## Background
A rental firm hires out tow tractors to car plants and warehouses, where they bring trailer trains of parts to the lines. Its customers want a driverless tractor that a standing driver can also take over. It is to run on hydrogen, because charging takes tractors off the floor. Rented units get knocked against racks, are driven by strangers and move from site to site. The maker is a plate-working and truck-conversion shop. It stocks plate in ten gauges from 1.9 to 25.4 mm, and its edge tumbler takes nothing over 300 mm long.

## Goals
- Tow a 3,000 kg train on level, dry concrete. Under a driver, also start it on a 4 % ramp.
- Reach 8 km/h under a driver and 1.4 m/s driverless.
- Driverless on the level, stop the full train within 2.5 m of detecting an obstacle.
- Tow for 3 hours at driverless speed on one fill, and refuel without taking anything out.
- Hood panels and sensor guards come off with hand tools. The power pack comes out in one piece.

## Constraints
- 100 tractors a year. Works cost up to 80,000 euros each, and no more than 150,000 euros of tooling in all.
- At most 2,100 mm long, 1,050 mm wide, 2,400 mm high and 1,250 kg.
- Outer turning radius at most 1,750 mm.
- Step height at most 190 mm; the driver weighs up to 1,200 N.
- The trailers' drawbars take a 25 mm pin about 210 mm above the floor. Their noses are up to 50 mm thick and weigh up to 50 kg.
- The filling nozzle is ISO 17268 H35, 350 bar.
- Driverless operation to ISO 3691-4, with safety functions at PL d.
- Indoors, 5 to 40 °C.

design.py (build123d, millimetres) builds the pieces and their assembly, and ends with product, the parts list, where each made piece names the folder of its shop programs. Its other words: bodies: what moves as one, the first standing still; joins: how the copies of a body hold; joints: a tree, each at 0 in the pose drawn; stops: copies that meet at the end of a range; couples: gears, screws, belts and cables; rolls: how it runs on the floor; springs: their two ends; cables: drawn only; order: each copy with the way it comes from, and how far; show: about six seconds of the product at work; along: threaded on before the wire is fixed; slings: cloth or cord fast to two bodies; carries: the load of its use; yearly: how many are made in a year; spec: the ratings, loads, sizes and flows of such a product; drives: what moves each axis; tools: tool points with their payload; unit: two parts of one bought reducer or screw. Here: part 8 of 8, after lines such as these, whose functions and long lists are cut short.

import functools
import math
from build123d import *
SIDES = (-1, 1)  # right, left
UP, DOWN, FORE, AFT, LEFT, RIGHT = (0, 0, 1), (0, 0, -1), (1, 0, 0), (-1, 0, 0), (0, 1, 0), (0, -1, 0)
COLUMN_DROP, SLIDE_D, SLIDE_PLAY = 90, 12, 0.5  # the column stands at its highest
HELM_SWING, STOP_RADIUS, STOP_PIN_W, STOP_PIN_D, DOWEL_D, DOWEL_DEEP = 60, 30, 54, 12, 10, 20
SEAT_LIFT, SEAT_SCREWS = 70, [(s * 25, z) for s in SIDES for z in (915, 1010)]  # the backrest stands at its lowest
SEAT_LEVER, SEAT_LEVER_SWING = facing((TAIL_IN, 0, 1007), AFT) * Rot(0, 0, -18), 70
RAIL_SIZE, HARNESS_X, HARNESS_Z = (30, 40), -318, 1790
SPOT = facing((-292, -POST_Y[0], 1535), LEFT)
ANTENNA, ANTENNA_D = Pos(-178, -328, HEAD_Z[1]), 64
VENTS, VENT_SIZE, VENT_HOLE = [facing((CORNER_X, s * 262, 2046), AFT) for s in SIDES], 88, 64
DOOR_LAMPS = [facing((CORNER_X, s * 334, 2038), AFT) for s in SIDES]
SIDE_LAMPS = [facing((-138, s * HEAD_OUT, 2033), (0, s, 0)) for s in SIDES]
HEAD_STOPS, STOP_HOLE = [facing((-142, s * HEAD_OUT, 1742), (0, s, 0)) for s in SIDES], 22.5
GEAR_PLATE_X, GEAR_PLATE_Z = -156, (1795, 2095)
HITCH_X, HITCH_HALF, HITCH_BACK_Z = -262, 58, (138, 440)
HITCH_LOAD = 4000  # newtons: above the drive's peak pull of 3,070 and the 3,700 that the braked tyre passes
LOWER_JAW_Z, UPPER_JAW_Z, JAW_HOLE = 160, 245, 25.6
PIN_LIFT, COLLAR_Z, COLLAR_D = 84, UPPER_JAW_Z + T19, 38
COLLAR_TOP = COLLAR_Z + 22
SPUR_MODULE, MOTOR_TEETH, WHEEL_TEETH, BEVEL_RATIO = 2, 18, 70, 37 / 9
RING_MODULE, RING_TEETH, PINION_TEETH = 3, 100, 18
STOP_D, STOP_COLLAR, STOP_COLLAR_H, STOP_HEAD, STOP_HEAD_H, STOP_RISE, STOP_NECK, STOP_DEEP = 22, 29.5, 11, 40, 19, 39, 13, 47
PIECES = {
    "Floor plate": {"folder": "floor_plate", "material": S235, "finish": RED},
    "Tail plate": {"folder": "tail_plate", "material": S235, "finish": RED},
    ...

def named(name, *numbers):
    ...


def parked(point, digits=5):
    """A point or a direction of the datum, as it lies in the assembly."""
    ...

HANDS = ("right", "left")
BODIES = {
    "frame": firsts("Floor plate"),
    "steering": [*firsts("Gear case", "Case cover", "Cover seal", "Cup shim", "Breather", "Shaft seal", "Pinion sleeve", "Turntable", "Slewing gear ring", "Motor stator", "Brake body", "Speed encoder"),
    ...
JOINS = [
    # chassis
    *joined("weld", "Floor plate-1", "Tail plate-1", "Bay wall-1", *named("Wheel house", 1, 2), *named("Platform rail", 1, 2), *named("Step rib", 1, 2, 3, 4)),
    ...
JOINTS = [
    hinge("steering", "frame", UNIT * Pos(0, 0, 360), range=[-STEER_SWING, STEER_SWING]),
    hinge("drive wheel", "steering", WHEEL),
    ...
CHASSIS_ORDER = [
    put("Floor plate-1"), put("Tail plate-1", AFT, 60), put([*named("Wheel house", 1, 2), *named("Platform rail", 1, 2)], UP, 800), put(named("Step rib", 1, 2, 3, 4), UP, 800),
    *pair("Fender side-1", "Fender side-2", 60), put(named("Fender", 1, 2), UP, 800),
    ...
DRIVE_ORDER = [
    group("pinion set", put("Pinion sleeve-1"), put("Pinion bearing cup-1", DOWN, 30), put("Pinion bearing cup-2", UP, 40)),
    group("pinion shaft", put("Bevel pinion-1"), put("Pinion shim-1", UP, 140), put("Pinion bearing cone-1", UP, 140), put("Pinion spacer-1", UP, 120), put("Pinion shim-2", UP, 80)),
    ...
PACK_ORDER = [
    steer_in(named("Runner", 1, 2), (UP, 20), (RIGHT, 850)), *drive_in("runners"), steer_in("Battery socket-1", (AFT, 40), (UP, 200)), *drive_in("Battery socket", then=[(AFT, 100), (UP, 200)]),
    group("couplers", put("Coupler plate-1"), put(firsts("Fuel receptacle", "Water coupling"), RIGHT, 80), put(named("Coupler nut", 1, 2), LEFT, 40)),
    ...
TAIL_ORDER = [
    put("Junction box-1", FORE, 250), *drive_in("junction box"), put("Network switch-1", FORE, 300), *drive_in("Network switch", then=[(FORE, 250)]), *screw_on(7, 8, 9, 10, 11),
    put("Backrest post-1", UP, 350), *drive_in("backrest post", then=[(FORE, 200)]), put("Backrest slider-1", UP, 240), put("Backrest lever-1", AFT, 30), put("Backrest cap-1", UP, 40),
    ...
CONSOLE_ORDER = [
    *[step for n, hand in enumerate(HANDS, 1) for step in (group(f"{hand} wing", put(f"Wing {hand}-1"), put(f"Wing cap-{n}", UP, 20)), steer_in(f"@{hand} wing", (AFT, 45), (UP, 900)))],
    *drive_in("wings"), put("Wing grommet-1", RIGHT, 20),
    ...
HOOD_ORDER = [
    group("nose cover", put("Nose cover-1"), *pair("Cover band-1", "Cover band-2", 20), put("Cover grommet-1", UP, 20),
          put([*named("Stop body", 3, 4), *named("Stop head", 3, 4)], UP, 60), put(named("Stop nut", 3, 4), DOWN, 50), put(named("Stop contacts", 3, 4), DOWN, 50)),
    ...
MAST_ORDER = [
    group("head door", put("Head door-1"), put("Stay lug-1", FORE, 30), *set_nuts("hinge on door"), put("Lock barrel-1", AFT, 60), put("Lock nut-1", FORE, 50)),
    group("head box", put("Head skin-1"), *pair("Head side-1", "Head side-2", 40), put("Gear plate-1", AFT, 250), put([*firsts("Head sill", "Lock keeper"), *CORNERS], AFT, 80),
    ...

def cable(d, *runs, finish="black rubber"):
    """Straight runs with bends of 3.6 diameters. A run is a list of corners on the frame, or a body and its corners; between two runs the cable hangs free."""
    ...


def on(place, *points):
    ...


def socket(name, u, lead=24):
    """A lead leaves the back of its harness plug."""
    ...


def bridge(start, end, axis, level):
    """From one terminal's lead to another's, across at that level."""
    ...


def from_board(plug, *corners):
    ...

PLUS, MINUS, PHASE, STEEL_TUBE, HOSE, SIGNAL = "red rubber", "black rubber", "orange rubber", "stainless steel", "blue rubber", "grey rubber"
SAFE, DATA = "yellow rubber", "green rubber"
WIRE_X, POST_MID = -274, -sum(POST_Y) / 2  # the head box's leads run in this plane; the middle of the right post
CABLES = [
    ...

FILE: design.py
    # in the head box
    cable(4, [*on(ANTENNA, (0, 0, -14), (0, 0, -295)), (-176, -225, 1840)]),
    *[cable(5, bridge(socket(a, u), socket(b, v), 0, WIRE_X + out), finish=SIGNAL) for a, u, b, v, out in (
        ("Safety controller", 60, "Isolated converter", 31, -35), ("Isolated converter", -25, "Navigation computer", 50, 14), ("Navigation computer", -36, "Safety controller", 20, -7), ("Navigation computer", 10, "Radio", 0, 20))],
    cable(5, from_board("supply", (WIRE_X, 201, 1747), *socket("Isolated converter", 19)[::-1])),
    cable(5, from_board("inputs", (WIRE_X, -176, 2094), *socket("Safety controller", -26)[::-1]), finish=SIGNAL),
    cable(4, from_board("spot", (HARNESS_X + 12, -300, HARNESS_Z - 4), (HARNESS_X + 12, POST_MID + 1, HARNESS_Z - 4), (SPOT.position.X, POST_MID, 1720), (SPOT.position.X, POST_MID, SPOT.position.Z), SPOT.position)),
    *[lead for k, s in enumerate(SIDES) for lead in (
        cable(4, from_board(HANDS[k], (WIRE_X, s * 335, 1900), (WIRE_X, s * 335, 2033), *on(SIDE_LAMPS[k], (0, 0, -35), (0, 0, 0)))),
        cable(4, from_board(HANDS[k], (WIRE_X - 8, s * 326, 1920), *on(DOOR_LAMPS[k], (0, 0, -66), (0, 0, 0)))),
        cable(4, from_board(f"{HANDS[k]} fan", (WIRE_X - 8, s * 240, 1940), *on(VENTS[k], (0, 0, -50), (0, 0, -28)))),
        cable(5, [*on(HEAD_STOPS[k], (5, 0, -STOP_DEEP), (5, 0, -80)), (WIRE_X + 8, s * 280, 1750), (WIRE_X + 8, -150 + 20 * s, 1990), (GEAR_PLATE_X - 90, -150 + 20 * s, 1990)], finish=SAFE))],
]

product = {
    "name": "Driverless stand-on tow tractor, 3 t, with fuel cell pack",
    "yearly": 100,
    "pieces": PIECES,
    "bodies": BODIES,
    "joins": JOINS,
    "joints": JOINTS,
    "stops": [
        *[{"joint": "handlebar", "at": s * HELM_SWING, "between": ["Stop pin-1", f"Stop dowel-{n}"]} for n, s in zip((1, 2), SIDES)],
        *[{"joint": "column", "at": end, "between": ["Slide sleeve-1", "Column guide-1"]} for end in (-COLUMN_DROP, 0)],
        {"joint": "column lever", "at": 0, "between": ["Clamping lever-1", "Steering column-1"]},
        *[{"joint": "backrest", "at": end, "between": ["Backrest sleeve-1", "Backrest post-1"]} for end in (0, SEAT_LIFT)],
        *[{"joint": "backrest lever", "at": end, "between": ["Backrest lever-1", other]} for end, other in ((0, "Backrest post-1"), (SEAT_LEVER_SWING, "Column roof-1"))],
        {"joint": "hitch pin", "at": 0, "between": ["Hitch pin-1", "Hitch jaw-2"]},
        {"joint": "hitch pin", "at": PIN_LIFT, "between": ["Hitch pin-1", "Pin guide-1"]},
        {"joint": "head door", "at": 0, "between": ["Head door-1", "Lock keeper-1"]},
    ],
    "couples": [
        {"follows": "lay shaft", "drive": "drive wheel", "ratio": -BEVEL_RATIO, "between": ["Bevel pinion-1", "Crown wheel-1"], "unit": True},
        {"follows": "rotor", "drive": "lay shaft", "ratio": -WHEEL_TEETH / MOTOR_TEETH, "between": ["Motor pinion-1", "Lay gear-1"]},
        {"follows": "steering pinion", "drive": "steering", "ratio": -RING_TEETH / PINION_TEETH, "between": ["Steering pinion-1", "Slewing gear ring-1"]},
        {"follows": "encoder pinion", "drive": "steering", "ratio": -RING_TEETH / PINION_TEETH, "between": ["Steering pinion-2", "Slewing gear ring-1"]},
    ],
    "springs": [{"copy": "Hitch spring-1", "from": ["hitch pin", parked((HITCH_X, 0, COLLAR_TOP))], "to": ["frame", parked((HITCH_X, 0, HITCH_BACK_Z[1]))]}],
    "slings": [["Door stay-1", "frame", "head door"]],
    "rolls": {"along": parked(FORE), "wheels": [["drive wheel", "Drive tyre-1"], ["right rear wheel", "Rear tyre-1"], ["left rear wheel", "Rear tyre-2"]], "driven_by": "drive wheel"},
    "drives": [
        # 9 N m at 3300 rpm through 70:18 and 37:9 gives 1,000 N of pull and 9.9 km/h; three times that pull for a start.
        # The brake's 32 N m are 4,000 N at the tyre, which passes 3,700: the 4,100 kg train slows at 0.9 m/s2 and is held on 9 %.
        # Driverless, the safety controller holds it to 1.6 m/s: with 0.3 s to react it stands after 1.9 m, inside the scanners' 3 m field
        {"joint": "drive wheel", "by": ["Motor stator-1", "Motor rotor-1"], "rated": 130, "peak": 390, "speed": 1238, "brake": True},
        # 0.95 N m at 3000 rpm through 50:1 and 100:18
        {"joint": "steering", "by": ["Steering motor case-1", "Steering motor shaft-1"], "rated": 200, "peak": 400, "speed": 64},
    ],
    # The rated load is a 3,000 kg train on its own wheels. The payload is the drawbar's nose; the train's pull stands under "carries"
    "tools": [{"on": "Hitch jaw-1", "at": parked((HITCH_X, 0, (LOWER_JAW_Z + COLLAR_Z) / 2)), "payload_kg": 50}],
    "cables": CABLES,
    "order": [*CHASSIS_ORDER, *DRIVE_ORDER, *PACK_ORDER, *TAIL_ORDER, *CONSOLE_ORDER, *HOOD_ORDER, *MAST_ORDER],
    "show": [
        {"move": {"hitch pin": PIN_LIFT}, "seconds": 0.6}, {"move": {"hitch pin": 0}, "seconds": 0.4}, {"light": True, "seconds": 0.4},
        {"move": {"butterfly": 20, "drive wheel": 540}, "seconds": 1.8},
        {"move": {"butterfly": 0, "handlebar": 50, "steering": 75}, "seconds": 1.2},
        {"move": {"handlebar": -50, "steering": -75}, "seconds": 2.3},
        {"move": {"handlebar": 0, "steering": 0}, "seconds": 1.2},
        {"move": {"butterfly": -20, "drive wheel": 0}, "seconds": 1.8},
    ],
    "carries": [{"on": ["Mat-1"], "newtons": 1200}, {"on": named("Hitch jaw", 1, 2), "newtons": HITCH_LOAD, "way": parked(AFT)}],
    "spec": {
        "grams": 1100000,  # an estimate: about 1,000 kg for the base tractor with its pack, and 100 kg for mast and sensors
        "volts": 24,
        "watts": 2600,
        "loads": [{"on": "Hitch pin-1", "newtons": HITCH_LOAD, "way": parked(AFT), "at": parked((HITCH_X, 0, (LOWER_JAW_Z + COLLAR_Z) / 2))}],
    },
}
